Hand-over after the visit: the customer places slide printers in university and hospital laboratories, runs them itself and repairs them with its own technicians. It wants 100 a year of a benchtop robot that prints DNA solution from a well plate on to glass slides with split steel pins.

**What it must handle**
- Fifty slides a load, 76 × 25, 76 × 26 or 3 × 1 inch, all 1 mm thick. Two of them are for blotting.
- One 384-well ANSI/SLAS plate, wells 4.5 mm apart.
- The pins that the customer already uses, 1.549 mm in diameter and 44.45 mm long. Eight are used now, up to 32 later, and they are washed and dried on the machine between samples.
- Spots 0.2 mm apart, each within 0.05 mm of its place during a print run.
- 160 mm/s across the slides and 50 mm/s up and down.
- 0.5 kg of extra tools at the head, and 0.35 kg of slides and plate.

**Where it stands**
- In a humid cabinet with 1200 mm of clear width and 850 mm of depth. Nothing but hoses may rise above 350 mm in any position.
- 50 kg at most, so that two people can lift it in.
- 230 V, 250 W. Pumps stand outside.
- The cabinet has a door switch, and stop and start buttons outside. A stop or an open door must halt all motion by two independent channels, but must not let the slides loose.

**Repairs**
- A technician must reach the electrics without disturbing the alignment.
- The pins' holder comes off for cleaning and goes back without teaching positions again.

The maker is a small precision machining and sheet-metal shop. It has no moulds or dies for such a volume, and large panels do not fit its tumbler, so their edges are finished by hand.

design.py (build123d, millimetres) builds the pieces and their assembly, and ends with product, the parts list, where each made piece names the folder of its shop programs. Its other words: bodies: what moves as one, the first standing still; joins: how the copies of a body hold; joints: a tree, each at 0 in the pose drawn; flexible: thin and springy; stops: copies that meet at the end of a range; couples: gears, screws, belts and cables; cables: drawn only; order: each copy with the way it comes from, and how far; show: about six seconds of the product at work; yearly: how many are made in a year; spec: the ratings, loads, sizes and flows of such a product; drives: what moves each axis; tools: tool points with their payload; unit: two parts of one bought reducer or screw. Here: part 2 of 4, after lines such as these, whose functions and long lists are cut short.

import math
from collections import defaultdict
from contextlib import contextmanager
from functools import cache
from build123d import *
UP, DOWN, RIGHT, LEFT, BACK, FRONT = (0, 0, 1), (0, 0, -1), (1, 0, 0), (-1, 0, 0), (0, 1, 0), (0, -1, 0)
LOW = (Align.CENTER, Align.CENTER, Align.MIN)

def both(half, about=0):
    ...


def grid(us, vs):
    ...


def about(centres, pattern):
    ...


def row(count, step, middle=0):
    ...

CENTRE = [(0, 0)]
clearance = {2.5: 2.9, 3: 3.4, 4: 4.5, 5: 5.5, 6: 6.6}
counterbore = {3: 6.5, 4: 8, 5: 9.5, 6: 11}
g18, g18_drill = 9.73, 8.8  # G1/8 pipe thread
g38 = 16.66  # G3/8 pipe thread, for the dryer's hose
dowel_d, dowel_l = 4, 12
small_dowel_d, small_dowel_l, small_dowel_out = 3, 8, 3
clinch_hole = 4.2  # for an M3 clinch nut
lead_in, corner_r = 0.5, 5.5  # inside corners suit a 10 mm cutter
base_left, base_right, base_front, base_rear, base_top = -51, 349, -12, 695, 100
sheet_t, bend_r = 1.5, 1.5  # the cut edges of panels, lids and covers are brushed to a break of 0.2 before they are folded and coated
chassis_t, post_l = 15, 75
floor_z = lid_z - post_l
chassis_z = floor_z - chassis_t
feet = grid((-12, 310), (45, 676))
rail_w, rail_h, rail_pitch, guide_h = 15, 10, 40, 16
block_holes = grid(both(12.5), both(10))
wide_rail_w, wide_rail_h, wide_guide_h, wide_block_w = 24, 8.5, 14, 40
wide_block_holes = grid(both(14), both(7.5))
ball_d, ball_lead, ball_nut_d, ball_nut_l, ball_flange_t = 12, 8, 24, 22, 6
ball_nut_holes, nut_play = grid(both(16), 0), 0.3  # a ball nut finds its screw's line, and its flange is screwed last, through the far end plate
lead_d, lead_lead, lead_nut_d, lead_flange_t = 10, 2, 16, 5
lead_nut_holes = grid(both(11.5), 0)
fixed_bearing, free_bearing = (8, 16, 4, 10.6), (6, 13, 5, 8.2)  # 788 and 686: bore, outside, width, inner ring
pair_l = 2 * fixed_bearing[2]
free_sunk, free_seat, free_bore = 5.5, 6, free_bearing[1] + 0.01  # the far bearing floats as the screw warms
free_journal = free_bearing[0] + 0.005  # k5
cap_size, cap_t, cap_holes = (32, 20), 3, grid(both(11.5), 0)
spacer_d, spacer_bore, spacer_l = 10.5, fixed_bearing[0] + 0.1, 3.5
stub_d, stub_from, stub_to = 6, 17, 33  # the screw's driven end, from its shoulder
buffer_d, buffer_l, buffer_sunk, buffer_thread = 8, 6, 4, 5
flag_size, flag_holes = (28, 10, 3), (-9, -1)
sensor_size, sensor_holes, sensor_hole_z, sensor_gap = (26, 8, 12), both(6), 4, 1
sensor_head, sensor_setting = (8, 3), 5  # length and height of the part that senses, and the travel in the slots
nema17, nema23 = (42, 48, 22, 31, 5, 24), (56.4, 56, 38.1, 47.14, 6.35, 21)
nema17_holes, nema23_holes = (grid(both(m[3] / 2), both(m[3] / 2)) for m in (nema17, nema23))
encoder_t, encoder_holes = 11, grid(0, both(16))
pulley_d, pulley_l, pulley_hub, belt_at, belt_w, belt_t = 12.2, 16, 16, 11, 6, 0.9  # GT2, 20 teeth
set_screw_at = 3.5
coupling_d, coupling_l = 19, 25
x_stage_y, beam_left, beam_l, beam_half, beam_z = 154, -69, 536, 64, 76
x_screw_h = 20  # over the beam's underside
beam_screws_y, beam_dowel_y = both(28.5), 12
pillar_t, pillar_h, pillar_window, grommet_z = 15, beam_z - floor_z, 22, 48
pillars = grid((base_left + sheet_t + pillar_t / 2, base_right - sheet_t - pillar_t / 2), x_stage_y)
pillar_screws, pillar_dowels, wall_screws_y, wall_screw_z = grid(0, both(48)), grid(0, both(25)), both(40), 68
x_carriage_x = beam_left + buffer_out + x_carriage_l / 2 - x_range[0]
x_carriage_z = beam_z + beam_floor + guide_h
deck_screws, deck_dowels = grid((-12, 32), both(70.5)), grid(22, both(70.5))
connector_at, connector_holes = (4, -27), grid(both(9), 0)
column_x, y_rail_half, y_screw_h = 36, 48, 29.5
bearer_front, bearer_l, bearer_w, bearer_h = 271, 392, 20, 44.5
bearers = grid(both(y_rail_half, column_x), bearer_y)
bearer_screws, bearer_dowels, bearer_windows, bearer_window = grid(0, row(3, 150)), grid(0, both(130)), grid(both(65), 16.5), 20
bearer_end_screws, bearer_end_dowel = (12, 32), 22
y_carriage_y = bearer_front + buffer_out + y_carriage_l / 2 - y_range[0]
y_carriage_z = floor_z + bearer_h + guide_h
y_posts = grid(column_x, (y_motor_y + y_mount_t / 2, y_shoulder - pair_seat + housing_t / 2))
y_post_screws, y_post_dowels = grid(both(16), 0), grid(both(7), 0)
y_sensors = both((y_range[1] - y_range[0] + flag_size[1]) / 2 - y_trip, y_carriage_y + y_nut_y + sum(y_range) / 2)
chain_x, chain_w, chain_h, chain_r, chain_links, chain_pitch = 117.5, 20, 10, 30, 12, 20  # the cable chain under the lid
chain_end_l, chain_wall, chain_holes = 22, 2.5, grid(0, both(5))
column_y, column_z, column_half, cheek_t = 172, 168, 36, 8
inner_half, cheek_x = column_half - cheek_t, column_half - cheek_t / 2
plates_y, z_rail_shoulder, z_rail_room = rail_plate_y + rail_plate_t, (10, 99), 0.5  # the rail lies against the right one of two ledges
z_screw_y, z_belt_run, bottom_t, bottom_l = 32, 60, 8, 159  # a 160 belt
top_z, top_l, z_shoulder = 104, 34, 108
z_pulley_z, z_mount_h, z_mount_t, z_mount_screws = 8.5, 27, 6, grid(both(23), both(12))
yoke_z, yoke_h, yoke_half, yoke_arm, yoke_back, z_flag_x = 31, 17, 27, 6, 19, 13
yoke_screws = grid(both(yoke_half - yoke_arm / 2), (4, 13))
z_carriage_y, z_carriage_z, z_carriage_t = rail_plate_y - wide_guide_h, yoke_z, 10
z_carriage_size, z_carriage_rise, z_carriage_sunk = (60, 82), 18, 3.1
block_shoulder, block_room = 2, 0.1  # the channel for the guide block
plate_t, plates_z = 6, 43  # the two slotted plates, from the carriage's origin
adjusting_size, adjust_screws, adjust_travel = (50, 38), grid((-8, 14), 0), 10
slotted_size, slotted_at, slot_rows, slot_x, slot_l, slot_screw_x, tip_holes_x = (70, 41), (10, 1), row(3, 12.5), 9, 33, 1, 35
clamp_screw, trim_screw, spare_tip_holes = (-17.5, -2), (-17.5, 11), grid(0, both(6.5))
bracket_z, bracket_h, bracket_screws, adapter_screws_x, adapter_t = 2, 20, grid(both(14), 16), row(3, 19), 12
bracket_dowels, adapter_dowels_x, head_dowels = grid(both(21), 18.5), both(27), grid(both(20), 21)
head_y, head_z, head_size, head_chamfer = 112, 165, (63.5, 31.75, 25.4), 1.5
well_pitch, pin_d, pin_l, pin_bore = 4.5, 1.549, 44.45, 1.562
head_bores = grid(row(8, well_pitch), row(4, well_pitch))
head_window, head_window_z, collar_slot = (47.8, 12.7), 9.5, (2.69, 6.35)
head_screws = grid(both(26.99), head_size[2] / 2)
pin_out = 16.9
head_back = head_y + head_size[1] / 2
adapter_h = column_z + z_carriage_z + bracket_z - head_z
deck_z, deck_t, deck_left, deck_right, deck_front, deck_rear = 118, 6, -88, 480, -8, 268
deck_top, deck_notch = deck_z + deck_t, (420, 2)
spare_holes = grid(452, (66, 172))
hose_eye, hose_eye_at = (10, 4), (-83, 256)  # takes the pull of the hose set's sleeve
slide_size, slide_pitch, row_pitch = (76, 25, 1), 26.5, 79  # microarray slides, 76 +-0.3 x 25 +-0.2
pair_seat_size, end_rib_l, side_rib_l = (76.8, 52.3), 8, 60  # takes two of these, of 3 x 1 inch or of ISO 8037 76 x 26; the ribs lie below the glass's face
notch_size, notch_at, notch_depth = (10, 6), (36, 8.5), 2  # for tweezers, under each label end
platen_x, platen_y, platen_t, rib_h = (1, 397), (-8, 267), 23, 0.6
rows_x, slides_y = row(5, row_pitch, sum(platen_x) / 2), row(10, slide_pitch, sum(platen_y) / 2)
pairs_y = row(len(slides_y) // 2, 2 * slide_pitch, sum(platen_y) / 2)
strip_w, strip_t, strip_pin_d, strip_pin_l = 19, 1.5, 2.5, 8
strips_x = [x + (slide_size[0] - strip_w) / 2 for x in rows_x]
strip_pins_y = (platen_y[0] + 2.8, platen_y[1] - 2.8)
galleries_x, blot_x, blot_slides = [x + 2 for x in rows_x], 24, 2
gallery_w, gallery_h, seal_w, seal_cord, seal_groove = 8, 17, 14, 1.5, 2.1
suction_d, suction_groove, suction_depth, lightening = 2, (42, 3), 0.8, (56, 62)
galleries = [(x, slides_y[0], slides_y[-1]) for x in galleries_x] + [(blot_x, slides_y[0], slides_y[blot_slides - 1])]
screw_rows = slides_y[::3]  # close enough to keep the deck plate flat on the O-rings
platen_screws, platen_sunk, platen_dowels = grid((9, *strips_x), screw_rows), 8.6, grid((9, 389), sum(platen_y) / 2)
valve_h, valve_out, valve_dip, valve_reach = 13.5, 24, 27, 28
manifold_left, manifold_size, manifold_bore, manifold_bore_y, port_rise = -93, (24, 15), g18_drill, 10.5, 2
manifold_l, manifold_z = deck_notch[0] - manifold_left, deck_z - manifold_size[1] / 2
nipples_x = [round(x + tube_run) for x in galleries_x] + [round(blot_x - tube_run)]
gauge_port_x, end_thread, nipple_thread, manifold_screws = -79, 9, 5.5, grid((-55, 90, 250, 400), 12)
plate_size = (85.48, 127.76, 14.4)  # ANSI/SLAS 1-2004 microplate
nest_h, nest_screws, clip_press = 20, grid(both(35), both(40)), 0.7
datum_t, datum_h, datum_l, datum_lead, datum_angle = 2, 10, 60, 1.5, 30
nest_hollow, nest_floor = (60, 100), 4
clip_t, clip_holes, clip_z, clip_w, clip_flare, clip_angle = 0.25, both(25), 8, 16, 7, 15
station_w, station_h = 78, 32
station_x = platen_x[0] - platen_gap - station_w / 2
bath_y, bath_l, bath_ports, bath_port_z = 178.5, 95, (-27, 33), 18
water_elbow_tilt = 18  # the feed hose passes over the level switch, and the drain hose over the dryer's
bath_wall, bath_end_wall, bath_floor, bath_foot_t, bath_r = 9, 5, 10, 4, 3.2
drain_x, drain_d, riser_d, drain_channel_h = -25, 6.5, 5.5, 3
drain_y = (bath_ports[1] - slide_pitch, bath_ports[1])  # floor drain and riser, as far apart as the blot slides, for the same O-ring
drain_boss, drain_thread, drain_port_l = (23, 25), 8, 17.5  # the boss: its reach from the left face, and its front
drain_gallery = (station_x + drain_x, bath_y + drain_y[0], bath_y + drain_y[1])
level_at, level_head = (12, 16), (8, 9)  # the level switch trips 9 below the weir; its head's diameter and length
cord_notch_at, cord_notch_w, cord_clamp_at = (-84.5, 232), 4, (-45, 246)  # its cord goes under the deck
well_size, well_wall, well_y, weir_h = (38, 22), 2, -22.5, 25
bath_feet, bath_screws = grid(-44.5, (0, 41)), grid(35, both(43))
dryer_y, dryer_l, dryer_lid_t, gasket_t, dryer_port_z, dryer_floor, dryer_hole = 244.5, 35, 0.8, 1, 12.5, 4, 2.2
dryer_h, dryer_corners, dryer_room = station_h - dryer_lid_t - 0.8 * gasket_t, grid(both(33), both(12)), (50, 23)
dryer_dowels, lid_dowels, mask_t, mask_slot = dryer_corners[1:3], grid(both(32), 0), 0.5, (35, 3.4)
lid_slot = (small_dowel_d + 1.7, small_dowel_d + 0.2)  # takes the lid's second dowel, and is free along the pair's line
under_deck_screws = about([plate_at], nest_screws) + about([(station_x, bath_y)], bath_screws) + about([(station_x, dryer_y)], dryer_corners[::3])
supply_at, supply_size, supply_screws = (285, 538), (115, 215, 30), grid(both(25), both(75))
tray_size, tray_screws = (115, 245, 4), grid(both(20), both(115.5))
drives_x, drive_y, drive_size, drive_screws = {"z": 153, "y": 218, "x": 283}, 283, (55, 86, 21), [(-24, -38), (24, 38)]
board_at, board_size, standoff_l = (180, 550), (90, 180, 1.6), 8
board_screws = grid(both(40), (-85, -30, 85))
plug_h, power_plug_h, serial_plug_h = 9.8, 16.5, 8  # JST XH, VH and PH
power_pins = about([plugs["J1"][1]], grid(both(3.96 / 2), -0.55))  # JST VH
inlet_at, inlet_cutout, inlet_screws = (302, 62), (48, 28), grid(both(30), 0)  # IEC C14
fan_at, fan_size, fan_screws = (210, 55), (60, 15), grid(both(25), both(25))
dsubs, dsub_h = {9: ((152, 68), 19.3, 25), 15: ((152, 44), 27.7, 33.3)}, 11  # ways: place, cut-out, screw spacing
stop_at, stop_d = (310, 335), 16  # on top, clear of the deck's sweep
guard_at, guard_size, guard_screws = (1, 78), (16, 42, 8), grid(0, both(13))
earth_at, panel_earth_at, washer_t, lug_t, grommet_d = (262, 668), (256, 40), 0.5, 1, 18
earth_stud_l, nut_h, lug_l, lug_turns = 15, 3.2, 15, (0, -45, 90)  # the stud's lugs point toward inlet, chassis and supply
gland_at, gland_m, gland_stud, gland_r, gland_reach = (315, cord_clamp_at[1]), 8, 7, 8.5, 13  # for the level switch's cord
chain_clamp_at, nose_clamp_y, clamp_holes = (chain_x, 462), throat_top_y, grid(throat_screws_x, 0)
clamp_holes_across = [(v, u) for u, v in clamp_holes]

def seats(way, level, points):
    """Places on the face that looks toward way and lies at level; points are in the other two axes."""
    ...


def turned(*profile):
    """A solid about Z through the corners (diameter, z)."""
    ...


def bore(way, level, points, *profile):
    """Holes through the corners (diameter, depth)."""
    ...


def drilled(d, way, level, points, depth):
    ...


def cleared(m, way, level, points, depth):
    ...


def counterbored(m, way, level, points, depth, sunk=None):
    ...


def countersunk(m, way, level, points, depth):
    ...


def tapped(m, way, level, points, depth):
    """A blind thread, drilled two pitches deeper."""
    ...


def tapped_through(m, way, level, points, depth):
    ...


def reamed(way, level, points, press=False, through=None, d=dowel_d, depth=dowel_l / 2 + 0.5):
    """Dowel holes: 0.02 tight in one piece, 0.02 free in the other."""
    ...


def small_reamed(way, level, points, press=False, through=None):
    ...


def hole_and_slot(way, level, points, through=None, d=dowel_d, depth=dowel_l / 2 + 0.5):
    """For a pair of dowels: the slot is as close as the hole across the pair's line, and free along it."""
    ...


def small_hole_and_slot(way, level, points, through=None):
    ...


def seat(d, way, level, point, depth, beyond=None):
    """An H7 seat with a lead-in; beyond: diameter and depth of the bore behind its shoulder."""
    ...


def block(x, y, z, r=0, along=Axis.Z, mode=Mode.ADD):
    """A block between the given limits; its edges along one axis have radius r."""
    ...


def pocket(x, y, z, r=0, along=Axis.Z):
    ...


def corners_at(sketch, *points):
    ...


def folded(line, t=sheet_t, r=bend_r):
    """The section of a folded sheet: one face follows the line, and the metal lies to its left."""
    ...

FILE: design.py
@cache
def make_z_motor_mount():
    """Bridge with a NEMA 17 face, over the belt"""
    with BuildPart() as part:
        Box(2 * inner_half - 2, nema17[0], z_mount_h, align=LOW)
        pocket(both(19), both(nema17[0]), (0, z_mount_h - z_mount_t))
        seat(nema17[2] + 0.05, UP, z_mount_h, (0, 0), z_mount_t)
        cleared(3, UP, z_mount_h, nema17_holes, z_mount_t)
        tapped(3, DOWN, 0, z_mount_screws, 9.5)
    return part.part


@cache
def make_z_yoke():
    """Reaches from the lead nut round the rail plate to the carriage"""
    front = z_carriage_y + block_shoulder - z_screw_y
    with BuildPart() as part:
        block(both(yoke_half), (front, yoke_back), (0, yoke_h))
        pocket(both(yoke_half - yoke_arm), (front - 10, plates_y + 3 - z_screw_y), (0, yoke_h), 4.5)
        seat(lead_nut_d + nut_play, UP, yoke_h, (0, 0), yoke_h)
        tapped(3, UP, yoke_h, lead_nut_holes, 8)
        tapped(3, FRONT, front, yoke_screws, 8.5)
        tapped(3, BACK, yoke_back, grid([z_flag_x + x for x in flag_holes], yoke_h / 2), 6.5)
    return part.part


@cache
def make_z_carriage():
    """The right wall of the channel in its back lies against the guide block's ground side, and so sets the head level."""
    with BuildPart() as part:
        with BuildSketch(Plane.XZ.offset(-block_shoulder)):
            with Locations((0, z_carriage_rise)):
                RectangleRounded(*z_carriage_size, 1.5)
        extrude(amount=z_carriage_t + block_shoulder)
        pocket((-wide_block_w / 2 - block_room, wide_block_w / 2), (0, block_shoulder), both(z_carriage_size[1] / 2, z_carriage_rise))
        counterbored(3, FRONT, -z_carriage_t, wide_block_holes + yoke_screws, z_carriage_t + block_shoulder, z_carriage_sunk)
        tapped_through(4, FRONT, -z_carriage_t, bracket_screws, z_carriage_t)
        small_reamed(FRONT, -z_carriage_t, bracket_dowels, press=True)
        tapped_through(3, FRONT, -z_carriage_t, about([(0, plates_z)], adjust_screws), z_carriage_t)
    return part.part


@cache
def make_adjusting_plate():
    """Sets the height of the slotted plate."""
    with BuildPart() as part:
        with BuildSketch(Plane.XZ):
            RectangleRounded(*adjusting_size, 2)
            with Locations(adjust_screws):
                SlotCenterToCenter(adjust_travel, clearance[3], rotation=90, mode=Mode.SUBTRACT)
        extrude(amount=plate_t)
        with BuildSketch(Plane.XZ.offset(plate_t)):
            with Locations(adjust_screws):
                SlotCenterToCenter(adjust_travel, counterbore[3], rotation=90)
        extrude(amount=-3.4, mode=Mode.SUBTRACT)
        tapped_through(3, FRONT, -plate_t, grid(slot_screw_x, slot_rows[::2]) + [trim_screw], plate_t)
        tapped_through(5, FRONT, -plate_t, [clamp_screw], plate_t)
    return part.part


@cache
def make_slotted_plate():
    """Carries dispensing tips or a camera beside the head, and sets them sideways."""
    with BuildPart() as part:
        with BuildSketch(Plane.XZ):
            with Locations(slotted_at):
                RectangleRounded(*slotted_size, 4)
            with Locations(grid(slot_x, slot_rows)):
                SlotOverall(slot_l, clearance[3], mode=Mode.SUBTRACT)
            for m, point in ((5, clamp_screw), (3, trim_screw)):
                with Locations(point):
                    SlotCenterToCenter(3, clearance[m], mode=Mode.SUBTRACT)
        extrude(amount=plate_t)
        tapped_through(4, FRONT, -plate_t, grid(tip_holes_x, slot_rows), plate_t)
        tapped_through(3, FRONT, -plate_t, spare_tip_holes, plate_t)
    return part.part


@cache
def make_head_bracket():
    """Comes off the carriage with adapter and head for cleaning, and goes back on its dowels."""
    reach = column_y + z_carriage_y - z_carriage_t - head_back
    with BuildPart() as part:
        with BuildSketch(Plane.YZ):
            Polygon((0, 0), (0, bracket_h), (-plate_t, bracket_h), (-plate_t, plate_t), (-reach, plate_t), (-reach, 0), align=None)
        extrude(amount=head_size[0] / 2, both=True)
        cleared(4, FRONT, -plate_t, about([(0, -bracket_z)], bracket_screws), plate_t)
        cleared(3, UP, plate_t, grid(adapter_screws_x, adapter_t / 2 - reach), plate_t)
        small_hole_and_slot(BACK, 0, about([(0, -bracket_z)], bracket_dowels))
        small_hole_and_slot(DOWN, 0, grid(adapter_dowels_x, adapter_t / 2 - reach))
    return part.part


@cache
def make_head_adapter():
    with BuildPart() as part:
        block(both(head_size[0] / 2), (0, adapter_t), (0, adapter_h), 1.5)
        cleared(3, BACK, adapter_t, head_screws, adapter_t)
        tapped(3, UP, adapter_h, grid(adapter_screws_x, adapter_t / 2), 8)
        small_reamed(UP, adapter_h, grid(adapter_dowels_x, adapter_t / 2), press=True)
        small_reamed(FRONT, 0, head_dowels, press=True)
    return part.part


@cache
def make_pin_head():
    """32 reamed bores at the pitch of a 384-well plate; the window parts each into two short guides, and the slots keep the collars from turning."""
    length, width, height = head_size
    with BuildPart() as part:
        Box(*head_size, align=LOW)
        chamfer(part.edges().filter_by(Axis.Z), head_chamfer)
        with BuildSketch(Plane.XZ):
            with Locations((0, head_window_z)):
                SlotOverall(*head_window)
        extrude(amount=width, both=True, mode=Mode.SUBTRACT)
        with BuildSketch(Plane.XY.offset(height)):
            with GridLocations(0, well_pitch, 1, 4):
                Rectangle(length, collar_slot[0])
        extrude(amount=-collar_slot[1], mode=Mode.SUBTRACT)
        drilled(pin_bore, UP, height - collar_slot[1], head_bores, height - collar_slot[1])
        tapped(3, BACK, width / 2, head_screws, 9.5)
        small_hole_and_slot(BACK, width / 2, head_dowels)
    return part.part


# ---- Deck
def ovals(width, runs):
    """An oval of that width round each gallery."""
    return [Pos(x, (first + last) / 2) * SlotCenterToCenter(last - first, width, rotation=90, mode=Mode.PRIVATE).face() for x, first, last in runs]


@cache
def make_deck_plate():
    """The O-rings of the vacuum galleries and of the bath's drain lie, lightly stretched, in grooves in its top."""
    carriage, sealed = [(x_carriage_x, x_stage_y)], [*galleries, drain_gallery]
    outer = [(deck_right, deck_notch[1]), (deck_right, deck_rear), (deck_left, deck_rear)]
    with BuildPart() as part:
        with BuildSketch() as plan:
            Polygon((deck_left, deck_front), (deck_notch[0], deck_front), deck_notch, *outer, align=None)
            fillet(corners_at(plan, deck_notch, *outer), 6)
            with Locations(hose_eye_at):
                SlotOverall(*hose_eye, rotation=90, mode=Mode.SUBTRACT)
            with Locations((deck_left, cord_notch_at[1])):
                SlotCenterToCenter(2 * (cord_notch_at[0] - deck_left), cord_notch_w, mode=Mode.SUBTRACT)
        extrude(amount=deck_t)
        with BuildSketch(Plane.XY.offset(deck_t)):
            add(ovals(seal_w + seal_groove, sealed))
            add(ovals(seal_w - seal_groove, sealed), mode=Mode.SUBTRACT)
        extrude(amount=-0.8 * seal_cord, mode=Mode.SUBTRACT)
        countersunk(4, UP, deck_t, about(carriage, deck_screws), deck_t)
        countersunk(3, UP, deck_t, manifold_screws, deck_t)
        hole_and_slot(UP, deck_t, about(carriage, deck_dowels), through=deck_t)
        reamed(UP, deck_t, platen_dowels, press=True, through=deck_t)
        small_reamed(UP, deck_t, about([(station_x, dryer_y)], dryer_dowels), press=True, through=deck_t)
        tapped_through(4, UP, deck_t, platen_screws + spare_holes, deck_t)
        tapped_through(3, UP, deck_t, about([(station_x, bath_y)], bath_feet) + about([cord_clamp_at], clamp_holes_across), deck_t)
        countersunk(3, DOWN, 0, under_deck_screws, deck_t)
    return part.part


@cache
def make_slide_platen():
    """Five rows of ten slides in seats for two: each slide has ribs at its ends, a rib or land at its outer side, and a notch for tweezers. A groove under it opens into its row's vacuum gallery."""
    end_rib_w, side_rib_w = row_pitch - pair_seat_size[0], 2 * slide_pitch - pair_seat_size[1]
    suction = grid(galleries_x, slides_y)[blot_slides:] + grid(blot_x, slides_y[:blot_slides])
    with BuildPart() as part:
        block(platen_x, platen_y, (0, platen_t + rib_h), 1.5)
        with BuildSketch():
            with Locations(grid([x + row_pitch / 2 for x in galleries_x[:-1]], [(a + b) / 2 for a, b in zip(screw_rows, screw_rows[1:])])):
                RectangleRounded(*lightening, 9)
            add(ovals(gallery_w, galleries))
        extrude(amount=gallery_h, mode=Mode.SUBTRACT)
        bore(FRONT, platen_y[0], grid([x for x, _, _ in galleries], valve_h), (5, 0), (5, 7), (4.2, 7), (4.2, slides_y[0] - platen_y[0]))
        hole_and_slot(DOWN, 0, platen_dowels)
        reamed(UP, platen_t + rib_h, grid(strips_x, strip_pins_y), press=True, d=strip_pin_d)
        counterbored(4, UP, platen_t + rib_h, platen_screws, platen_t + rib_h, platen_sunk + rib_h)
        drilled(suction_d, UP, platen_t, suction, platen_t - gallery_h)
        with BuildSketch(Plane.XY.offset(platen_t)):
            with Locations((sum(platen_x) / 2, sum(platen_y) / 2)):
                Rectangle(platen_x[1] - platen_x[0], pairs_y[-1] - pairs_y[0] + pair_seat_size[1])
            with Locations(grid(row(len(rows_x) + 1, row_pitch, sum(platen_x) / 2), slides_y)):
                Rectangle(end_rib_w, end_rib_l, mode=Mode.SUBTRACT)
            with Locations(grid(rows_x, [y + slide_pitch for y in pairs_y[:-1]])):
                Rectangle(side_rib_l, side_rib_w, mode=Mode.SUBTRACT)
        extrude(amount=rib_h, mode=Mode.SUBTRACT)
        with BuildSketch(Plane.XY.offset(platen_t)):
            with Locations(grid(rows_x, slides_y)):
                SlotOverall(*suction_groove)
        extrude(amount=-suction_depth, mode=Mode.SUBTRACT)
        with BuildSketch(Plane.XY.offset(platen_t)):
            with Locations(about(grid(rows_x, slides_y), [notch_at])):
                SlotOverall(*notch_size)
        extrude(amount=-notch_depth, mode=Mode.SUBTRACT)
    return part.part


@cache
def make_row_strip():
    """Lies on a row's label ends, and lifts off two pins."""
    with BuildPart() as part:
        with BuildSketch():
            RectangleRounded(strip_w, platen_y[1] - platen_y[0], 1)
        extrude(amount=strip_t)
        drilled(strip_pin_d + 0.5, UP, strip_t, grid(0, both((strip_pins_y[1] - strip_pins_y[0]) / 2)), strip_t)
    return part.part


@cache
def make_manifold():
    """Extruded vacuum bar: G1/8 at both ends, M5 for a gauge and for each valve's tube."""
    depth, height = manifold_size
    with BuildPart() as part:
        with BuildSketch(Plane.YZ):
            with Locations((depth / 2 - manifold_bore_y, 0)):
                RectangleRounded(depth, height, 0.5)
            Circle(manifold_bore / 2, mode=Mode.SUBTRACT)
        extrude(amount=manifold_l)
        for way, level in ((LEFT, 0), (RIGHT, manifold_l)):
            tapped_through(g18, way, level, CENTRE, end_thread)
        bore(FRONT, -manifold_bore_y, grid([x - manifold_left for x in (gauge_port_x, *nipples_x)], port_rise), (5, 0), (5, nipple_thread), (4.2, nipple_thread), (4.2, manifold_bore_y))
        tapped(3, UP, height / 2, about([(-manifold_left, -deck_front - manifold_bore_y)], manifold_screws), 8)
    return part.part


@cache
def make_plate_nest():
    """Two clips press the microplate against a rear and a right datum, whose lead-ins centre it before it meets the clips."""
    x, y = ((clip_press - size / 2, size / 2 + datum_t) for size in plate_size[:2])
    top = nest_h + datum_h
    knee = top - datum_lead / math.tan(math.radians(datum_angle))
    with BuildPart() as part:
        block(x, y, (0, nest_h), 1.5)
        for plane, back in ((Plane.XZ, x[1]), (Plane.YZ, y[1])):
            face = back - datum_t
            with BuildSketch(plane):
                Polygon((face, nest_h), (back, nest_h), (back, top), (face + datum_lead, top), (face, knee), align=None)
            extrude(amount=datum_l / 2, both=True)
        pocket(both(nest_hollow[0] / 2), both(nest_hollow[1] / 2), (nest_floor, nest_h), 7)
        tapped(3, DOWN, 0, nest_screws, 8)
        tapped(3, FRONT, y[0], grid(clip_holes, clip_z), 7.5)
        tapped(3, LEFT, x[0], grid(clip_holes, clip_z), 7.5)
    return part.part


@cache
def make_nest_clip():
    """Leaf spring with a flared tip that leads the microplate in."""
    reach, flare = nest_h - clip_z + 2.5, math.radians(clip_angle)
    with BuildPart() as part:
        with BuildSketch():
            RectangleRounded(clip_holes[1] - clip_holes[0] + 10, 10, 2)
        extrude(amount=clip_t)
        with BuildSketch(Plane.YZ):
            add(folded([(0, 0), (reach, 0), (reach + clip_flare * math.cos(flare), clip_flare * math.sin(flare))], clip_t))
        extrude(amount=clip_w / 2, both=True)
        cleared(3, UP, clip_t, grid(clip_holes, 0), clip_t)
    return part.part


@cache
def make_wash_bath():
    """Water wells up past the pins and falls over the well's edge into a tub. The drain pump empties that through its floor, a channel beneath, and a riser to the rear port."""
    room, side = (station_w - 2 * bath_wall, bath_l - 2 * bath_end_wall), -station_w / 2
    weir_x, weir_y = well_size[0] / 2 + well_wall, both(well_size[1] / 2 + well_wall, well_y)
    toe, heel = side - 10, bath_feet[0][1] - 6.5
    with BuildPart() as part:
        block(both(station_w / 2), both(bath_l / 2), (0, station_h), 1.5)
        with BuildSketch() as foot:
            Polygon((0, bath_l / 2), (toe, bath_l / 2), (toe, heel), (side, heel), (side, heel - 10), (0, heel - 10), align=None)
            fillet(corners_at(foot, (side, heel)), 6.5)  # round for the cutter
            fillet(corners_at(foot, (toe, bath_l / 2), (toe, heel)), 1.5)
        extrude(amount=bath_foot_t)
        pocket(both(room[0] / 2), both(room[1] / 2), (weir_h, station_h), bath_r)
        with BuildSketch(Plane.XY.offset(bath_floor)) as tub:
            Rectangle(*room)
            Polygon(*grid(side, weir_y), *grid(weir_x, weir_y[::-1]), align=None, mode=Mode.SUBTRACT)
            Polygon(*grid(side, (drain_boss[1], bath_l / 2)), *grid(side + drain_boss[0], (bath_l / 2, drain_boss[1])), align=None, mode=Mode.SUBTRACT)
            fillet(tub.vertices(), bath_r)
            with Locations((0, well_y)):
                RectangleRounded(*well_size, bath_r)
        extrude(amount=weir_h - bath_floor, mode=Mode.SUBTRACT)
        bore(LEFT, side, [(bath_ports[0], bath_port_z)], (g18, 0), (g18, bath_wall), (g18_drill, bath_wall), (g18_drill, (station_w - well_size[0]) / 2 + bath_r))
        bore(LEFT, side, [(bath_ports[1], bath_port_z)], (g18, 0), (g18, drain_thread), (g18_drill, drain_thread), (g18_drill, drain_port_l), (0.8, drain_port_l + 2.4))  # ends in the drill's point
        tapped_through(g18, LEFT, side, [level_at], bath_wall)
        with BuildSketch():
            add(ovals(gallery_w, [(drain_x, *drain_y)]))
        extrude(amount=drain_channel_h, mode=Mode.SUBTRACT)
        drilled(drain_d, DOWN, 0, [(drain_x, drain_y[0])], bath_floor)
        drilled(riser_d, DOWN, 0, [(drain_x, drain_y[1])], bath_port_z)
        cleared(3, UP, bath_foot_t, bath_feet, bath_foot_t)
        tapped(3, DOWN, 0, bath_screws, 8)
    return part.part


@cache
def make_dryer():
    """Vacuum chamber that draws air past the pins' tips."""
    with BuildPart() as part:
        block(both(station_w / 2), both(dryer_l / 2), (0, dryer_h), 1.5)
        pocket(both(dryer_room[0] / 2), both(dryer_room[1] / 2), (dryer_floor, dryer_h), corner_r)
        tapped_through(g38, LEFT, -station_w / 2, [(0, dryer_port_z)], (station_w - dryer_room[0]) / 2 + 1)  # clears the room's round corners
        tapped(3, UP, dryer_h, dryer_corners, 8)
        tapped(3, DOWN, 0, dryer_corners[::3], 8)
        small_hole_and_slot(DOWN, 0, dryer_dowels)
        small_reamed(UP, dryer_h, lid_dowels, press=True)
    return part.part


@cache
def make_dryer_gasket():
    """Seals the dryer's lid"""
    with BuildPart() as part:
        with BuildSketch():
            RectangleRounded(station_w, dryer_l, 1.5)
            RectangleRounded(*dryer_room, corner_r, mode=Mode.SUBTRACT)
        extrude(amount=gasket_t)
        cleared(3, UP, gasket_t, dryer_corners + lid_dowels, gasket_t)
    return part.part


@cache
def make_dryer_lid():
    """A hole for each of the head's 32 bores: a pin's whole wetted length goes through, and the air rushes down the gap round it. A reamed hole locates the lid, and a slot keeps it from turning."""
    with BuildPart() as part:
        with BuildSketch():
            RectangleRounded(station_w, dryer_l, 1.5)
            with Locations(lid_dowels[1]):
                SlotOverall(*lid_slot, mode=Mode.SUBTRACT)
        extrude(amount=dryer_lid_t)
        drilled(dryer_hole, UP, dryer_lid_t, head_bores, dryer_lid_t)
        cleared(3, UP, dryer_lid_t, dryer_corners, dryer_lid_t)
        small_reamed(UP, dryer_lid_t, lid_dowels[:1], through=dryer_lid_t)
    return part.part


@cache
def make_dryer_mask():
    """Blanks the lid's holes that have no pin, and the suction holds it flat"""
    with BuildPart() as part:
        with BuildSketch():
            RectangleRounded(station_w, dryer_l, 1.5)
            with Locations((0, head_bores[0][1])):
                SlotOverall(*mask_slot, mode=Mode.SUBTRACT)
        extrude(amount=mask_t)
        cleared(3, UP, mask_t, dryer_corners + lid_dowels, mask_t)
    return part.part


@cache
def make_supply_tray():
    """Lets the power supply lift out from above"""
    with BuildPart() as part:
        with BuildSketch():
            RectangleRounded(*tray_size[:2], 4)
        extrude(amount=tray_size[2])
        countersunk(4, DOWN, 0, supply_screws, tray_size[2])
        cleared(4, UP, tray_size[2], tray_screws, tray_size[2])
    return part.part


@cache
def make_motion_board():
    """Controller, step generator, stop relays, serial port and pump outputs"""
    with BuildPart() as part:
        with BuildSketch():
            Rectangle(*board_size[:2])
        extrude(amount=board_size[2])
        drilled(3.2, UP, board_size[2], board_screws, board_size[2])
        drilled(1.7, UP, board_size[2], power_pins, board_size[2])
    return part.part


# ---- Standard parts, to catalogue sizes
def hexagon(across, low, high, mode=Mode.ADD):
    with BuildSketch(Plane.XY.offset(low)) as section:
        RegularPolygon(across / 2, 6, major_radius=False)
    extrude(section.sketch, amount=high - low, mode=mode)


@cache
def make_screw(kind, m, length):
    """ISO 4762 cap, ISO 7380 button, ISO 10642 countersunk and ISO 4026 set screws."""
    tip = [(m, 0.12 * m - length), (0.76 * m, -length)]
    cap, button = {2.5: 4.5, 3: 5.5, 4: 7, 5: 8.5, 6: 10}[m], 1.9 * m
    head = {
        "Cap": [(0.9 * cap, m), (cap, 0.9 * m), (cap, 0), (m, 0)],
        "Button": [(0.45 * button, 0.55 * m), (0.75 * button, 0.4 * m), (button, 0.1 * m), (button, 0), (m, 0)],
        "Countersunk": [(2.24 * m, 0), (m, -0.62 * m)],
        "Set": [(m, 0)],
    }[kind]
    with BuildPart() as part:
        add(turned(*head, *tip))
        hexagon({"Cap": 0.8, "Set": 0.5}.get(kind, 0.64) * m, head[0][1] - 0.4 * m, head[0][1], Mode.SUBTRACT)
    return part.part


@cache
def make_nut(m, across, height):
    with BuildPart() as part:
        hexagon(across, 0, height)
        drilled(m, UP, height, CENTRE, height)
    return part.part


@cache
def make_lock_nut():
    """The socket of its locking set screw looks toward +Y."""
    across, height = 13, 5
    with BuildPart() as part:
        add(make_nut(fixed_bearing[0], across, height))
        with BuildSketch(Plane.XZ.offset(-across / 2)), Locations((0, height / 2)):
            RegularPolygon(0.75, 6, major_radius=False)
        extrude(amount=1.5, mode=Mode.SUBTRACT)
    return part.part


@cache
def make_dowel(d, length):
    with BuildPart() as part:
        add(turned((0.8 * d, 0), (d, 0.1 * d), (d, length - 0.1 * d), (0.8 * d, length)))
    return part.part


@cache
def make_clinch_nut():
    with BuildPart() as part:
        add(turned((clinch_hole, -0.9), (clinch_hole, 0), (6.3, 0), (6.3, 1.5)))
        drilled(3, UP, 1.5, CENTRE, 2.4)
    return part.part


@cache
def make_clinch_stud():
    with BuildPart() as part:
        add(turned((4, 0), (4, earth_stud_l - 0.5), (3.1, earth_stud_l)))
    return part.part


@cache
def make_spacer_post(m, across, length):
    """Hexagon spacer with a stud below and a thread above."""
    with BuildPart() as part:
        hexagon(across, 0, length)
        add(turned((m, 0), (m, -6)))
        drilled(m, UP, length, CENTRE, min(10, length - 1.5))
    return part.part


@cache
def make_ring(inside, outside, width):
    with BuildPart() as part:
        Cylinder(outside / 2, width, align=LOW)
        Hole(inside / 2)
    return part.part


def make_inner_ring(bearing):
    return make_ring(bearing[0], bearing[3], bearing[2])


def make_outer_ring(bearing):
    return make_ring(bearing[3] + 0.4, bearing[1], bearing[2])


@cache
def make_foot():
    with BuildPart() as part:
        add(turned((30, -chassis_z), (30, -3), (20, 0), (8, 0), (8, 13)))
    return part.part


@cache
def make_buffer():
    with BuildPart() as part:
        add(turned((buffer_d, 0), (buffer_d, buffer_l - 1), (buffer_d - 2, buffer_l)))
        drilled(3, DOWN, 0, CENTRE, buffer_thread)
    return part.part


@cache
def make_rail(length, count, wide=False):
    """Profile rail along Y, with a ball groove in each flank."""
    width, height, m = (wide_rail_w, wide_rail_h, 4) if wide else (rail_w, rail_h, 3)
    with BuildPart() as part:
        Box(width, length, height, align=LOW)
        for x in both(width / 2):
            pocket(both(1.2, x), both(length / 2), both(1.2, height - 3))
        bore(UP, height, grid(0, row(count, rail_pitch)), (2 * m, 0), (2 * m, 4.5), (m + 0.5, 4.5), (m + 0.5, height))
    return part.part


@cache
def make_guide_block(wide=False):
    """Ball block with end wipers; its origin is on the rail's seat."""
    rail, rail_top, width, length, top, holes = (wide_rail_w, wide_rail_h, wide_block_w, 46, wide_guide_h, wide_block_holes) if wide else (rail_w, rail_h, 32, 42, guide_h, block_holes)
    with BuildPart() as part:
        block(both(width / 2), both(length / 2 - 7), (4, top))
        block(both(width / 2 - 0.5), both(length / 2), (4, top - 0.5))
        pocket(both(rail / 2 + 0.04), both(length), (0, rail_top + 0.3))
        for x in both(rail / 2):
            block(both(1.16, x), both(length / 2), both(1.16, rail_top - 3))
        drilled(3, UP, top, holes, 3.6 if wide else 4)
    return part.part


@cache
def make_ball_screw(length):
    """Ends machined by its maker: a journal, an M8 x 1 thread and a stub beyond the shoulder at z = 0, and a journal at the far end."""
    far, journal = -length - 0.5, fixed_bearing[0]
    with BuildPart() as part:
        add(turned((stub_d - 1, far - 5.5), (free_journal, far - 5), (free_journal, far), (8, far), (8, far + 1), (ball_d, far + 1), (ball_d, -3), (10, -3), (10, 0), (journal, 0), (journal, stub_from), (stub_d, stub_from), (stub_d, stub_to - 0.5), (stub_d - 1, stub_to)))
        pocket((stub_d / 2 - 0.5, stub_d), both(stub_d), (stub_from + 1, stub_to))
    return part.part


@cache
def make_lead_screw():
    seat_top, pulley_top = bottom_t - free_sunk + free_bearing[2] - z_shoulder, z_pulley_z + pulley_l - z_shoulder
    with BuildPart() as part:
        add(turned((stub_d - 1, seat_top - 5.5), (free_journal, seat_top - 5), (free_journal, seat_top), (stub_d, seat_top), (stub_d, pulley_top), (lead_d, pulley_top), (lead_d, 0), (fixed_bearing[0], 0), (fixed_bearing[0], stub_from - 0.5)))
        pocket((stub_d / 2 - 0.5, stub_d), both(stub_d), (pulley_top - 7, pulley_top - 0.5))
    return part.part

@cache
def make_drive_nut(ball):
    """Flanged nut; its flange stands on z = 0 and its body points down."""
    screw, body, length, flange, holes = (ball_d, ball_nut_d, ball_nut_l, ball_flange_t, ball_nut_holes) if ball else (lead_d, lead_nut_d, yoke_h, lead_flange_t, lead_nut_holes)
    with BuildPart() as part:
        with BuildSketch():
            Circle(holes[1][0] + 4)
            Rectangle(2 * body, body + 2, mode=Mode.INTERSECT)
        extrude(amount=flange)
        add(turned((body, 0), (body, 0.5 - length), (body - 1, -length)))
        drilled(screw + 0.08, UP, flange, CENTRE, flange + length)
        bore(UP, flange, holes, (6, 0), (6, 3.2), (3.4, 3.2), (3.4, flange))
    return part.part


@cache
def make_stator(motor):
    """Stepper's case with its windings; the face is on z = 0."""
    side, length, pilot, _, shaft, _ = motor
    with BuildPart() as part:
        with BuildSketch():
            Rectangle(side, side)
            chamfer(vertices(), 4 if motor == nema17 else 2)
        extrude(amount=-length)
        if motor == nema17:
            for corner in grid(both(side / 2), both(side / 2)):
                add(Pos(*corner, -length / 2) * Rot(0, 0, 45) * Box(8.5, 8.5, length - 18, mode=Mode.PRIVATE), mode=Mode.SUBTRACT)
            drilled(3, UP, 0, nema17_holes, 5.5)
        else:
            for x, y in grid(both(side / 2), both(side / 2)):
                pocket(both(9, x), both(9, y), (-length, -5), 3)
            drilled(5, UP, 0, nema23_holes, 5)
        add(turned((pilot, 0), (pilot, 1.6)))
        bore(UP, 1.6, CENTRE, (shaft + 0.08, 0), (shaft + 0.08, 10), (0.62 * side, 10), (0.62 * side, length - 7), (shaft + 0.08, length - 7), (shaft + 0.08, length + 1.6))
        drilled(2.5, DOWN, -length, encoder_holes, 5.5)
    return part.part


@cache
def make_rotor(motor):
    side, length, _, _, shaft, out = motor
    core = 0.62 * side - 0.4
    with BuildPart() as part:
        add(turned((shaft, -length - 8), (shaft, 8.7 - length), (core, 8.7 - length), (core, -8.5), (shaft, -8.5), (shaft, out - 0.4), (shaft - 0.8, out)))
        pocket((shaft / 2 - 0.5, shaft), both(shaft), (out - 15, out))
    return part.part


@cache
def make_encoder():
    """Housing with its read head; the lead leaves at -X."""
    with BuildPart() as part:
        Cylinder(14, encoder_t, align=LOW)
        block((-21, 0), both(10), (0, encoder_t), 2)
        block(both(4), both(19.5), (0, 2), 3.5)
        drilled(5.5, UP, encoder_t, encoder_holes, encoder_t - 2)
        bore(DOWN, 0, CENTRE, (9, 0), (9, 1.5), (23, 1.5), (23, encoder_t - 1.5))
        cleared(2.5, UP, 2, encoder_holes, 2)
    return part.part


@cache
def make_encoder_disc(shaft):
    with BuildPart() as part:
        add(turned((10, 2), (10, 6), (22, 6), (22, 6.6), (10, 6.6), (10, 8)))
        drilled(shaft, UP, 8, CENTRE, 6)
    return part.part


@cache
def make_pulley(shaft):
    """Hub with a set screw, then the teeth. A screw's pulley has two flanges; a motor's is open at its end, so that it slides into the belt."""
    low, high = belt_at - belt_w / 2 - 0.5, belt_at + belt_w / 2 + 0.5
    end = [(pulley_d, pulley_l - 1), (pulley_d - 2, pulley_l)] if shaft == nema17[4] else [(pulley_d, high), (pulley_hub, high), (pulley_hub, pulley_l)]
    with BuildPart() as part:
        add(turned((pulley_hub, 0), (pulley_hub, low), (pulley_d, low), *end))
        drilled(3, RIGHT, pulley_hub / 2, [(0, set_screw_at)], pulley_hub / 2)
        drilled(shaft, UP, pulley_l, CENTRE, pulley_l)
    return part.part


@cache
def make_belt(run):
    with BuildPart() as part:
        with BuildSketch(), Locations((run / 2, 0)):
            SlotCenterToCenter(run, pulley_d + 2 * belt_t)
            SlotCenterToCenter(run, pulley_d, mode=Mode.SUBTRACT)
        extrude(amount=belt_w / 2, both=True)
    return part.part


@cache
def make_coupling():
    groove = make_ring(11, coupling_d + 1, 0.5)
    with BuildPart() as part:
        Cylinder(coupling_d / 2, coupling_l)
        with Locations([(0, 0, z - 0.25) for z in row(5, 1.8)]):
            add(groove, mode=Mode.SUBTRACT)
        bore(UP, coupling_l / 2, CENTRE, (stub_d, 0), (stub_d, coupling_l / 2), (nema23[4], coupling_l / 2), (nema23[4], coupling_l))
    return part.part


@cache
def make_sensor():
    """It senses through the top of its head, and is set along its two slots; the lead leaves at +X."""
    length, width, height = sensor_size
    with BuildPart() as part:
        Box(length, width, height - sensor_head[1], align=LOW)
        Box(sensor_head[0], width, height, align=LOW)
        with BuildSketch(Plane.XZ), Locations(grid(sensor_holes, sensor_hole_z)):
            SlotCenterToCenter(sensor_setting, clearance[3])
        extrude(amount=width / 2, both=True, mode=Mode.SUBTRACT)
    return part.part


@cache
def make_level_switch():
    """A prism inside the tub; the cord leaves the side of its swivel head."""
    with BuildPart() as part:
        add(turned((0.5, -bath_wall - 3.5), (7, -bath_wall), (7, -6), (g18, -6), (g18, 0), (level_head[0], 0), level_head))
        hexagon(12, 0, 3)
    return part.part


@cache
def make_cord_gland():
    """An elbow, with its mouth toward +X."""
    outside, inside = 9, 3.5
    with BuildPart() as part:
        with BuildLine(Plane.XZ) as way:
            Line((0, 0), (0, 0.5))
            JernArc((0, 0.5), (0, 1), gland_r, -90)
            Line((gland_r, gland_r + 0.5), (gland_reach, gland_r + 0.5))
        with BuildSketch() as section:
            Circle(outside / 2)
            Circle(inside / 2, mode=Mode.SUBTRACT)
        sweep(section.sketch, way.wire())
        add(turned((gland_m, -gland_stud), (gland_m, 0), (13, 0), (13, 0.5), (outside - 1, 0.5)))
        drilled(inside, DOWN, -gland_stud, CENTRE, gland_stud + 0.5)
    return part.part


@cache
def make_split_pin():
    """Four-sided point with a slit that holds the sample, under a pressed collar."""
    point, collar = 4, pin_out + head_size[2] - collar_slot[1]
    with BuildPart() as part:
        with BuildSketch():
            Rectangle(0.1, 0.1)
        with BuildSketch(Plane.XY.offset(point)):
            Rectangle(pin_d + 0.1, pin_d + 0.1)
        loft()
        block(both(pin_d), both(pin_d), (point, pin_l))
        Cylinder(pin_d / 2, pin_l, align=LOW, mode=Mode.INTERSECT)
        pocket(both(0.02), both(pin_d), (0, 3.18))
        block(both(1.9), both(collar_slot[0] / 2 - 0.06), (collar, collar + collar_slot[1]))
    return part.part


@cache
def make_slide():
    with BuildPart() as part:
        Box(*slide_size, align=LOW)
    return part.part


@cache
def make_microplate():
    length, width, height = plate_size
    with BuildPart() as part:
        block(both(length / 2), both(width / 2), (0, 2.5), 3)
        with BuildSketch(Plane.XY.offset(2.5)) as plan:
            Rectangle(length - 4, width - 4)
            key, *others = plan.vertices().sort_by_distance((-length, width, 0))
            fillet(others, 3)
            chamfer(corners_at(plan, (key.X, key.Y)), 8)
        extrude(amount=height - 2.5)
        with BuildSketch(Plane.XY.offset(height)):
            with GridLocations(well_pitch, well_pitch, 16, 24):
                Rectangle(3.6, 3.6)
        extrude(amount=-11.5, mode=Mode.SUBTRACT)
    return part.part


@cache
def make_seal(run):
    """An O-ring as it lies in its oval groove."""
    with BuildPart() as part:
        with BuildSketch(Plane.XZ.offset(-run / 2)), Locations((seal_w / 2, 0)):
            Circle(seal_cord / 2)
        revolve(axis=Axis((0, run / 2, 0), UP), revolution_arc=180)
        mirror(about=Plane.XZ)
        with Locations(grid(both(seal_w / 2), 0)):
            Cylinder(seal_cord / 2, run, rotation=(90, 0, 0))
    return part.part


@cache
def make_valve_body():
    """Screw-down valve: an M5 nipple, a side outlet at +X, and a knob"""
    with BuildPart() as part:
        add(turned((5, -5), (5, 0), (7, 0), (7, valve_out - 8), (12, valve_out - 7), (12, valve_out + 6), (10, valve_out + 7), (6, valve_out + 7), (6, valve_out + 8), (10, valve_out + 8), (10, valve_out + 12), (9, valve_out + 12.5)))
        hexagon(10, 0, 6)
        drilled(2.5, DOWN, -5, CENTRE, valve_out + 7)
        bore(RIGHT, 6, [(0, valve_out)], (8, 0), (8, 2), (2.5, 2), (2.5, 6))
    return part.part


@cache
def make_valve_outlet():
    with BuildPart() as part:
        add(turned((8, 4), (8, 12), (10, 13), (10, valve_reach - 3)))
        bore(UP, valve_reach - 3, CENTRE, (4.1, 0), (4.1, 10), (2.5, 10), (2.5, valve_reach - 7))
    return part.part


@cache
def make_nipple():
    with BuildPart() as part:
        add(turned((5, -4), (5, 0), (7, 0), (7, 7.5), (6, 8)))
        hexagon(8, 0, 4)
        bore(UP, 8, CENTRE, (4.1, 0), (4.1, 6), (2.5, 6), (2.5, 12))
    return part.part


@cache
def make_port_plug(thread_d, head):
    with BuildPart() as part:
        add(turned((thread_d, -5), (thread_d, 0), (head, 0), (head, 2.5), (head - 1, 3)))
        hexagon(round(thread_d / 2 + 0.1), 0.5, 3, Mode.SUBTRACT)
    return part.part


@cache
def make_port_stud():
    """G1/8 stud with a spanner hexagon."""
    with BuildPart() as part:
        add(turned((g18, -6), (g18, 0)))
        hexagon(13, 0, 5)
        bore(UP, 5, CENTRE, (7, 0), (7, 5), (5, 5), (5, 11))
    return part.part


@cache
def make_elbow(rise, reach, d):
    """Swivel elbow that stands on a port stud; its hose end points to +X."""
    with BuildPart() as part:
        add(turned((7, 0), (7, 5), (10, 5), (10, rise + 3), (7, rise + 5)))
        add(Pos(0, 0, rise) * Rot(0, 90, 0) * turned((d, 0), (d, reach - 7), (d + 1.5, reach - 7), (d, reach)))
        drilled(5, DOWN, 0, CENTRE, rise + 2.5)
        drilled(4.5, RIGHT, reach, [(0, rise)], reach)
    return part.part


@cache
def make_hose_barb():
    with BuildPart() as part:
        add(turned((g38, -10), (g38, 0), (12, 0), (12, 10), (13.5, 10), (12, 18)))
        hexagon(19, 0, 4)
        drilled(10, UP, 18, CENTRE, 28)
    return part.part


@cache
def make_supply():
    """Enclosed supply with a covered terminal strip at its front end."""
    width, length, height = supply_size
    with BuildPart() as part:
        Box(*supply_size, align=LOW)
        pocket(both(width / 2 - 2), (-length / 2, 14 - length / 2), (20, height))
        for x in row(9, 9.5):
            block(both(0.6, x), (-length / 2, 14 - length / 2), (20, 26))
        with BuildSketch(Plane.XY.offset(height)):
            with GridLocations(12, 44, 8, 4):
                Rectangle(4, 32)
        extrude(amount=-1, mode=Mode.SUBTRACT)
        drilled(4, DOWN, 0, supply_screws, 5)
    return part.part


@cache
def make_terminal_cover():
    """Clips over the supply's terminal strip."""
    width, length, height = supply_size
    with BuildPart() as part:
        block(both(width / 2 - 2), (-length / 2, 14 - length / 2), (26, height))
        block(both(width / 2), (-length / 2 - 1.5, -length / 2), (19, height))
    return part.part


@cache
def make_stepper_drive():
    """Case on a cooling plate, with keyed plugs for control and motor at its rear end."""
    width, length, height = drive_size
    with BuildPart() as part:
        Box(width, length, 4, align=LOW)
        block(both(width / 2), both(length / 2 - 9), (4, height), 2)
        for x in both(11):
            block(both(9, x - 1), (length / 2 - 9, length / 2 + 4), (6, 17), 1)
        cleared(3, UP, 4, drive_screws, 4)
    return part.part


@cache
def make_plug(ways, series="XH"):
    """Keyed wire plug in its header."""
    length, width, header, height = {"XH": (2.5 * ways + 2.4, 5.75, 7, plug_h), "VH": (7.9, 8.5, 7, power_plug_h), "PH": (2 * ways + 1.9, 4.5, 6, serial_plug_h)}[series]
    with BuildPart() as part:
        Box(length, width, header, align=LOW)
        Box(length - 1.6, width - 1.6, height, align=LOW)
        block(both(0.8), (-width / 2, 0), (header, height - 1))
    return part.part


@cache
def make_inlet():
    """IEC C14 inlet with a fuse drawer and a rocker; the panel's face is z = 0."""
    with BuildPart() as part:
        block(both(inlet_screws[1][0] + 4), both(inlet_cutout[1] / 2 + 2), (0, 3), 5)
        block(both(inlet_cutout[0] / 2 - 0.3), both(inlet_cutout[1] / 2 - 0.3), (-28, 0), 2)
        pocket((-22, -5), both(12), (-14, 3), 2)
        for pin in ((-11, -7), (-11, 7), (-15, 0)):
            block(both(2, pin[0]), both(1, pin[1]), (-14, -1))
        block((-2, 6), both(11), (3, 3.8))
        block((10, 21), both(9), (3, 6), 1)
        cleared(3, UP, 3, inlet_screws, 3)
    return part.part


@cache
def make_fan():
    side, depth = fan_size
    with BuildPart() as part:
        block(both(side / 2), both(side / 2), (0, depth), 4)
        drilled(side - 3, UP, depth, CENTRE, depth)
        Cylinder(13, depth, align=LOW)
        with BuildSketch(), PolarLocations(20, 4):
            Rectangle(19, 2)
        extrude(amount=2)
        for k in range(7):
            add(Rot(0, 0, k * 360 / 7) * Pos(19.5, 0, 8.5) * Rot(35, 0, 0) * Box(15, 12, 1, mode=Mode.PRIVATE))
        cleared(4, DOWN, 0, fan_screws, depth)
    return part.part


@cache
def make_dsub(ways):
    """Its flange lies behind the panel, on z = 0."""
    half = dsubs[ways][2] / 2
    with BuildPart() as part:
        block(both(half + 3), both(6.3), (-4, 0), 1)
        block(both(half - 4.1), both(4.1), (0, 6), 2.5)
        block(both(half - 3), both(5.4), (-14, -4), 1)
        drilled(3, UP, 0, grid(both(half), 0), 4)
    return part.part


@cache
def make_stop_button():
    with BuildPart() as part:
        add(turned((15.8, -32), (15.8, -10), (stop_d, -10), (stop_d, 0), (22, 0), (22, 6), (12, 6), (12, 11), (30, 12), (30, 17), (22, 20)))
    return part.part


@cache
def make_guard_socket():
    """Keyed socket for the lead of the enclosure's door switch and the operator's stop and start buttons."""
    width, length, height = guard_size
    with BuildPart() as part:
        block(both(width / 2), both(length / 2), (0, height - 3), 1.5)
        block(both(width / 2), both(8), (0, height), 1.5)
        pocket(both(4), both(5.5), (2, height))
        pocket((4, 5.5), both(1.5), (2, height))
        cleared(3, UP, height - 3, guard_screws, height - 3)
    return part.part


@cache
def make_motor_connector():
    with BuildPart() as part:
        block(both(12.5), both(5), (0, 2), 1)
        block(both(5.5), both(5), (0, 13), 1)
        cleared(3, UP, 2, connector_holes, 2)
    return part.part


@cache
def make_bush():
    """Snap bushing in the right wall."""
    with BuildPart() as part:
        add(turned((grommet_d + 3, 1.5), (grommet_d + 3, 0), (grommet_d, 0), (grommet_d, -sheet_t), (grommet_d + 1, -sheet_t), (grommet_d - 1, -5)))
        drilled(grommet_d - 3, UP, 1.5, CENTRE, 6.5)
    return part.part


@cache
def make_cable_clamp():
    with BuildPart() as part:
        block(both(17), both(4), (0, 2), 2)
        block(both(9.5), both(4), (0, 7.5), 1, Axis.Y)
        pocket(both(8), both(4), (0, 5.5))
        cleared(3, UP, 2, clamp_holes, 2)
    return part.part


@cache
def make_chain_end():
    """End bracket of the cable chain, open on top."""
    with BuildPart() as part:
        Box(chain_w, chain_end_l, chain_h, align=LOW)
        pocket(both(chain_w / 2 - chain_wall), both(chain_end_l), (chain_wall, chain_h))
        countersunk(3, UP, chain_wall, chain_holes, chain_wall)
    return part.part


@cache
def make_earth_lug():
    with BuildPart() as part:
        Cylinder(4.5, lug_t, align=LOW)
        block((3, 8), both(2), (0, lug_t))
        block((7, lug_l), both(2.5), (0, 5), 1, Axis.X)
        drilled(4.3, UP, lug_t, CENTRE, lug_t)
    return part.part


# ---- Where each copy stands, on which body, and in which order it goes in
places, bodies, joins, steps = defaultdict(list), defaultdict(list), [], []
standard = {}
threads_of = {"Cap": "ISO4762", "Button": "ISO7380", "Countersunk": "ISO10642", "Set": "ISO4026"}


def stand(body, piece, *where):
    """Names and places copies of a piece."""
    first = len(places[piece]) + 1
    places[piece] += where
    names = [f"{piece}-{first + k}" for k in range(len(where))]
    bodies[body] += names
    return names


def step(names, way=UP, travel=120, path=None):
    steps.append({"put": list(names), **({"path": path} if path else {"from": [round(c, 4) for c in way], "travel": travel})})
    return names


def put(body, piece, *where, way=UP, travel=120):
    return step(stand(body, piece, *where), way, travel)


def join(how, names, *others):
    joins.extend([name, others[k * len(others) // len(names)], how] for k, name in enumerate(names))


@contextmanager
def aside(name, way=UP, travel=120, path=None):
    """What is put meanwhile is built as a group, which then goes in."""
    start = len(steps)
    yield
    steps[start:] = [{"group": name, "steps": steps[start:]}]
    step(["@" + name], way, travel, path)


def axis_of(at):
    return tuple(at.z_axis.direction)


def on(frames, way, level, points):
    return [frame * at for frame in (frames if isinstance(frames, list) else [frames]) for at in seats(way, level, points)]


def screws(body, kind, m, length, where, path=None):
    """Screws that come in along their own axes or a path, those of one direction in one step."""
    piece, ways = f"{kind} screw M{m}x{length}", defaultdict(list)
    standard[piece] = f"{threads_of[kind]} M{m}x{length}"
    for at, name in zip(where, stand(body, piece, *where)):
        ways[tuple(round(c, 3) + 0.0 for c in axis_of(at))].append(name)
    for way, names in ways.items():
        step(names, way, length + 5, path)


def dowels(body, into, where):
    """Pressed half their length into the faces at where."""
    for k, name in enumerate(into):
        some = where[k * len(where) // len(into) : (k + 1) * len(where) // len(into)]
        join("press", put(body, "Dowel", *(at * Pos(0, 0, -dowel_l / 2) for at in some), way=axis_of(some[0]), travel=dowel_l), name)


def small_dowels(body, into, where):
    join("press", put(body, "Small dowel", *(at * Pos(0, 0, small_dowel_out - small_dowel_l) for at in where), way=axis_of(where[0]), travel=small_dowel_l), *into)


def chain_end(body, at, length):
    put(body, "Chain end", at, way=axis_of(at), travel=20)
    screws(body, "Countersunk", 3, length, on(at, UP, chain_wall, chain_holes))


def clinch_nuts(panel, where):
    join("press", put("base", "Clinch nut", *where, way=axis_of(where[0]), travel=5), panel)


def buffers(body, frame, way, points, wall):
    put(body, "Buffer", *on(frame, way, -buffer_sunk * sum(way), points), way=axis_of(on(frame, way, 0, points)[0]), travel=10)
    screws(body, "Button", 3, 8 if wall < 10 else 10, on(frame, tuple(-c for c in way), -wall * sum(way), points))


def bearing(body, rotor, size, at, travel):
    inner, outer = stand(rotor, f"Inner ring {size}", at), stand(body, f"Outer ring {size}", at)
    step(inner + outer, axis_of(at), travel)
    return inner


def free_end(body, rotor, at, screw):
    """Pressed on the screw's far journal; its outer ring slides in its seat."""
    join("press", bearing(body, rotor, "686", at, 8), screw)


def fixed_end(body, rotor, shoulder):
    """The clamped pair of bearings beyond a screw's shoulder, with cap, spacer and lock nut."""
    way = axis_of(shoulder)
    for z in (0, fixed_bearing[2]):
        bearing(body, rotor, "788", shoulder * Pos(0, 0, z), 40)
    put(body, "Bearing cap", shoulder * Pos(0, 0, pair_l), way=way, travel=40)
    screws(body, "Countersunk", 3, 8, on(shoulder, UP, pair_l + cap_t, cap_holes))
    put(rotor, "Bearing spacer", shoulder * Pos(0, 0, pair_l), way=way, travel=40)
    put(rotor, "Lock nut", shoulder * Pos(0, 0, pair_l + spacer_l), way=way, travel=40)


def flange_screws(body, nut):
    """They go in through the far end plate, once that has set the screw parallel to the rails and the nut has run its stroke."""
    screws(body, "Cap", 3, 10, on(nut, UP, ball_flange_t - 3.2, ball_nut_holes))


def motor(body, rotor, size, face):
    """A stepper with the encoder on its rear shaft."""
    name, way, back = "NEMA 17" if size == nema17 else "NEMA 23", axis_of(face), face * Pos(0, 0, -size[1]) * Rot(180, 0, 0)
    shaft = stand(rotor, f"{name} rotor", face)
    step(stand(body, f"{name} stator", face) + shaft, way)
    disc = stand(rotor, f"{name} encoder disc", back)
    step(stand(body, f"{name} encoder", back) + disc, axis_of(back), 20)
    join("press", disc, *shaft)  # the hub is pushed on by hand and locked by the kit's own set screw
    screws(body, "Cap", 2.5, 6, on(back, UP, 2, encoder_holes))


def pulley(rotor, shaft, at, way):
    put(rotor, "Motor pulley" if shaft == nema17[4] else "Screw pulley", at, way=way, travel=30)
    screws(rotor, "Set", 3, 5, on(at, RIGHT, shaft / 2 - 0.5 + 5, [(0, set_screw_at)]))


def sensors(body, where, side):
    for at in where:
        seat_places = on(at, side, sensor_size[1] / 2 * sum(side), grid(sensor_holes, sensor_hole_z))
        put(body, "Sensor", at, way=axis_of(seat_places[0]), travel=15)
        screws(body, "Cap", 3, 12, seat_places)
        side = tuple(-c for c in side)


def flag(body, at):
    put(body, "Flag", at, way=axis_of(at), travel=10)
    screws(body, "Countersunk", 3, 8, on(at, UP, flag_size[2], grid(flag_holes, 0)))


def earth_lugs(at, *turns):
    """A ring terminal for each wire, on a serrated washer that bites through the coat; gives the place on top of them."""
    put("base", "Serrated washer", at, way=axis_of(at), travel=earth_stud_l)
    for k, turn in enumerate(turns):
        put("base", "Earth lug", at * Pos(0, 0, washer_t + k * lug_t) * Rot(0, 0, turn), way=axis_of(at), travel=earth_stud_l)
    return at * Pos(0, 0, washer_t + len(turns) * lug_t)


def panel_screws(where):
    """The first lies on a serrated washer, which earths the panel through its paint."""
    put("base", "Serrated washer", where[0], way=axis_of(where[0]), travel=10)
    screws("base", "Button", 4, 8, [where[0] * Pos(0, 0, washer_t), *where[1:]])


def frame(origin, z=UP, x=RIGHT):
    return Plane(origin=origin, x_dir=x, z_dir=z).location


chassis, x_beam = Pos(0, 0, chassis_z), Pos(beam_left, x_stage_y, beam_z)
x_axis_z, y_axis_z = beam_z + x_screw_h, floor_z + y_screw_h
x_carriage, y_carriage = Pos(x_carriage_x, x_stage_y, x_carriage_z), Pos(column_x, y_carriage_y, y_carriage_z)
column = Pos(column_x, column_y, column_z)
z_screw, z_carriage = column * Pos(0, z_screw_y, 0), column * Pos(0, z_carriage_y, z_carriage_z)
board = Pos(*board_at, floor_z + standoff_l)
earth_stud = frame((panel_earth_at[0], base_rear - sheet_t, panel_earth_at[1]), FRONT)
water_ports = [at * Rot(0, 0, -water_elbow_tilt) for at in on(Pos(station_x, bath_y, deck_top), LEFT, -station_w / 2, grid(bath_ports, bath_port_z))]


def build_chassis():
    plate = put("base", "Chassis", chassis)
    dowels("base", plate, on(chassis, UP, chassis_t, about(pillars, pillar_dowels) + about(bearers, bearer_dowels) + about(y_posts, y_post_dowels)))
    stands = put("base", "X pillar", *(Pos(*p, floor_z) for p in pillars))
    beds = put("base", "Y bearer", Pos(*bearers[0], floor_z))
    with aside("Right bearer"):
        beds += put("base", "Y bearer", Pos(*bearers[1], floor_z) * Rot(0, 0, 180))
        side = bearers[1][0] - bearer_w / 2 - sensor_size[1] / 2
        sensors("base", [frame((side, y, floor_z), UP, way) for y, way in zip(y_sensors, (BACK, FRONT))], BACK)
    put("base", "Y bearing block", Pos(*y_posts[1], floor_z))
    put("base", "Y motor mount", Pos(*y_posts[0], floor_z))
    screws("base", "Cap", 6, 20, on(chassis, DOWN, 6.4, about(pillars, pillar_screws) + about(bearers, bearer_screws)))
    screws("base", "Cap", 5, 20, on(chassis, DOWN, 5.4, about(y_posts, y_post_screws)))
    put("base", "Foot", *on(chassis, UP, 0, feet), way=DOWN, travel=20)
    dowels("base", stands, on([Pos(*p, floor_z) for p in pillars], UP, pillar_h, [(0, beam_dowel_y)]))
    for way in (FRONT, BACK):
        dowels("base", beds, on([Pos(*p, floor_z) for p in bearers], way, way[1] * bearer_l / 2, [(0, bearer_end_dowel)]))
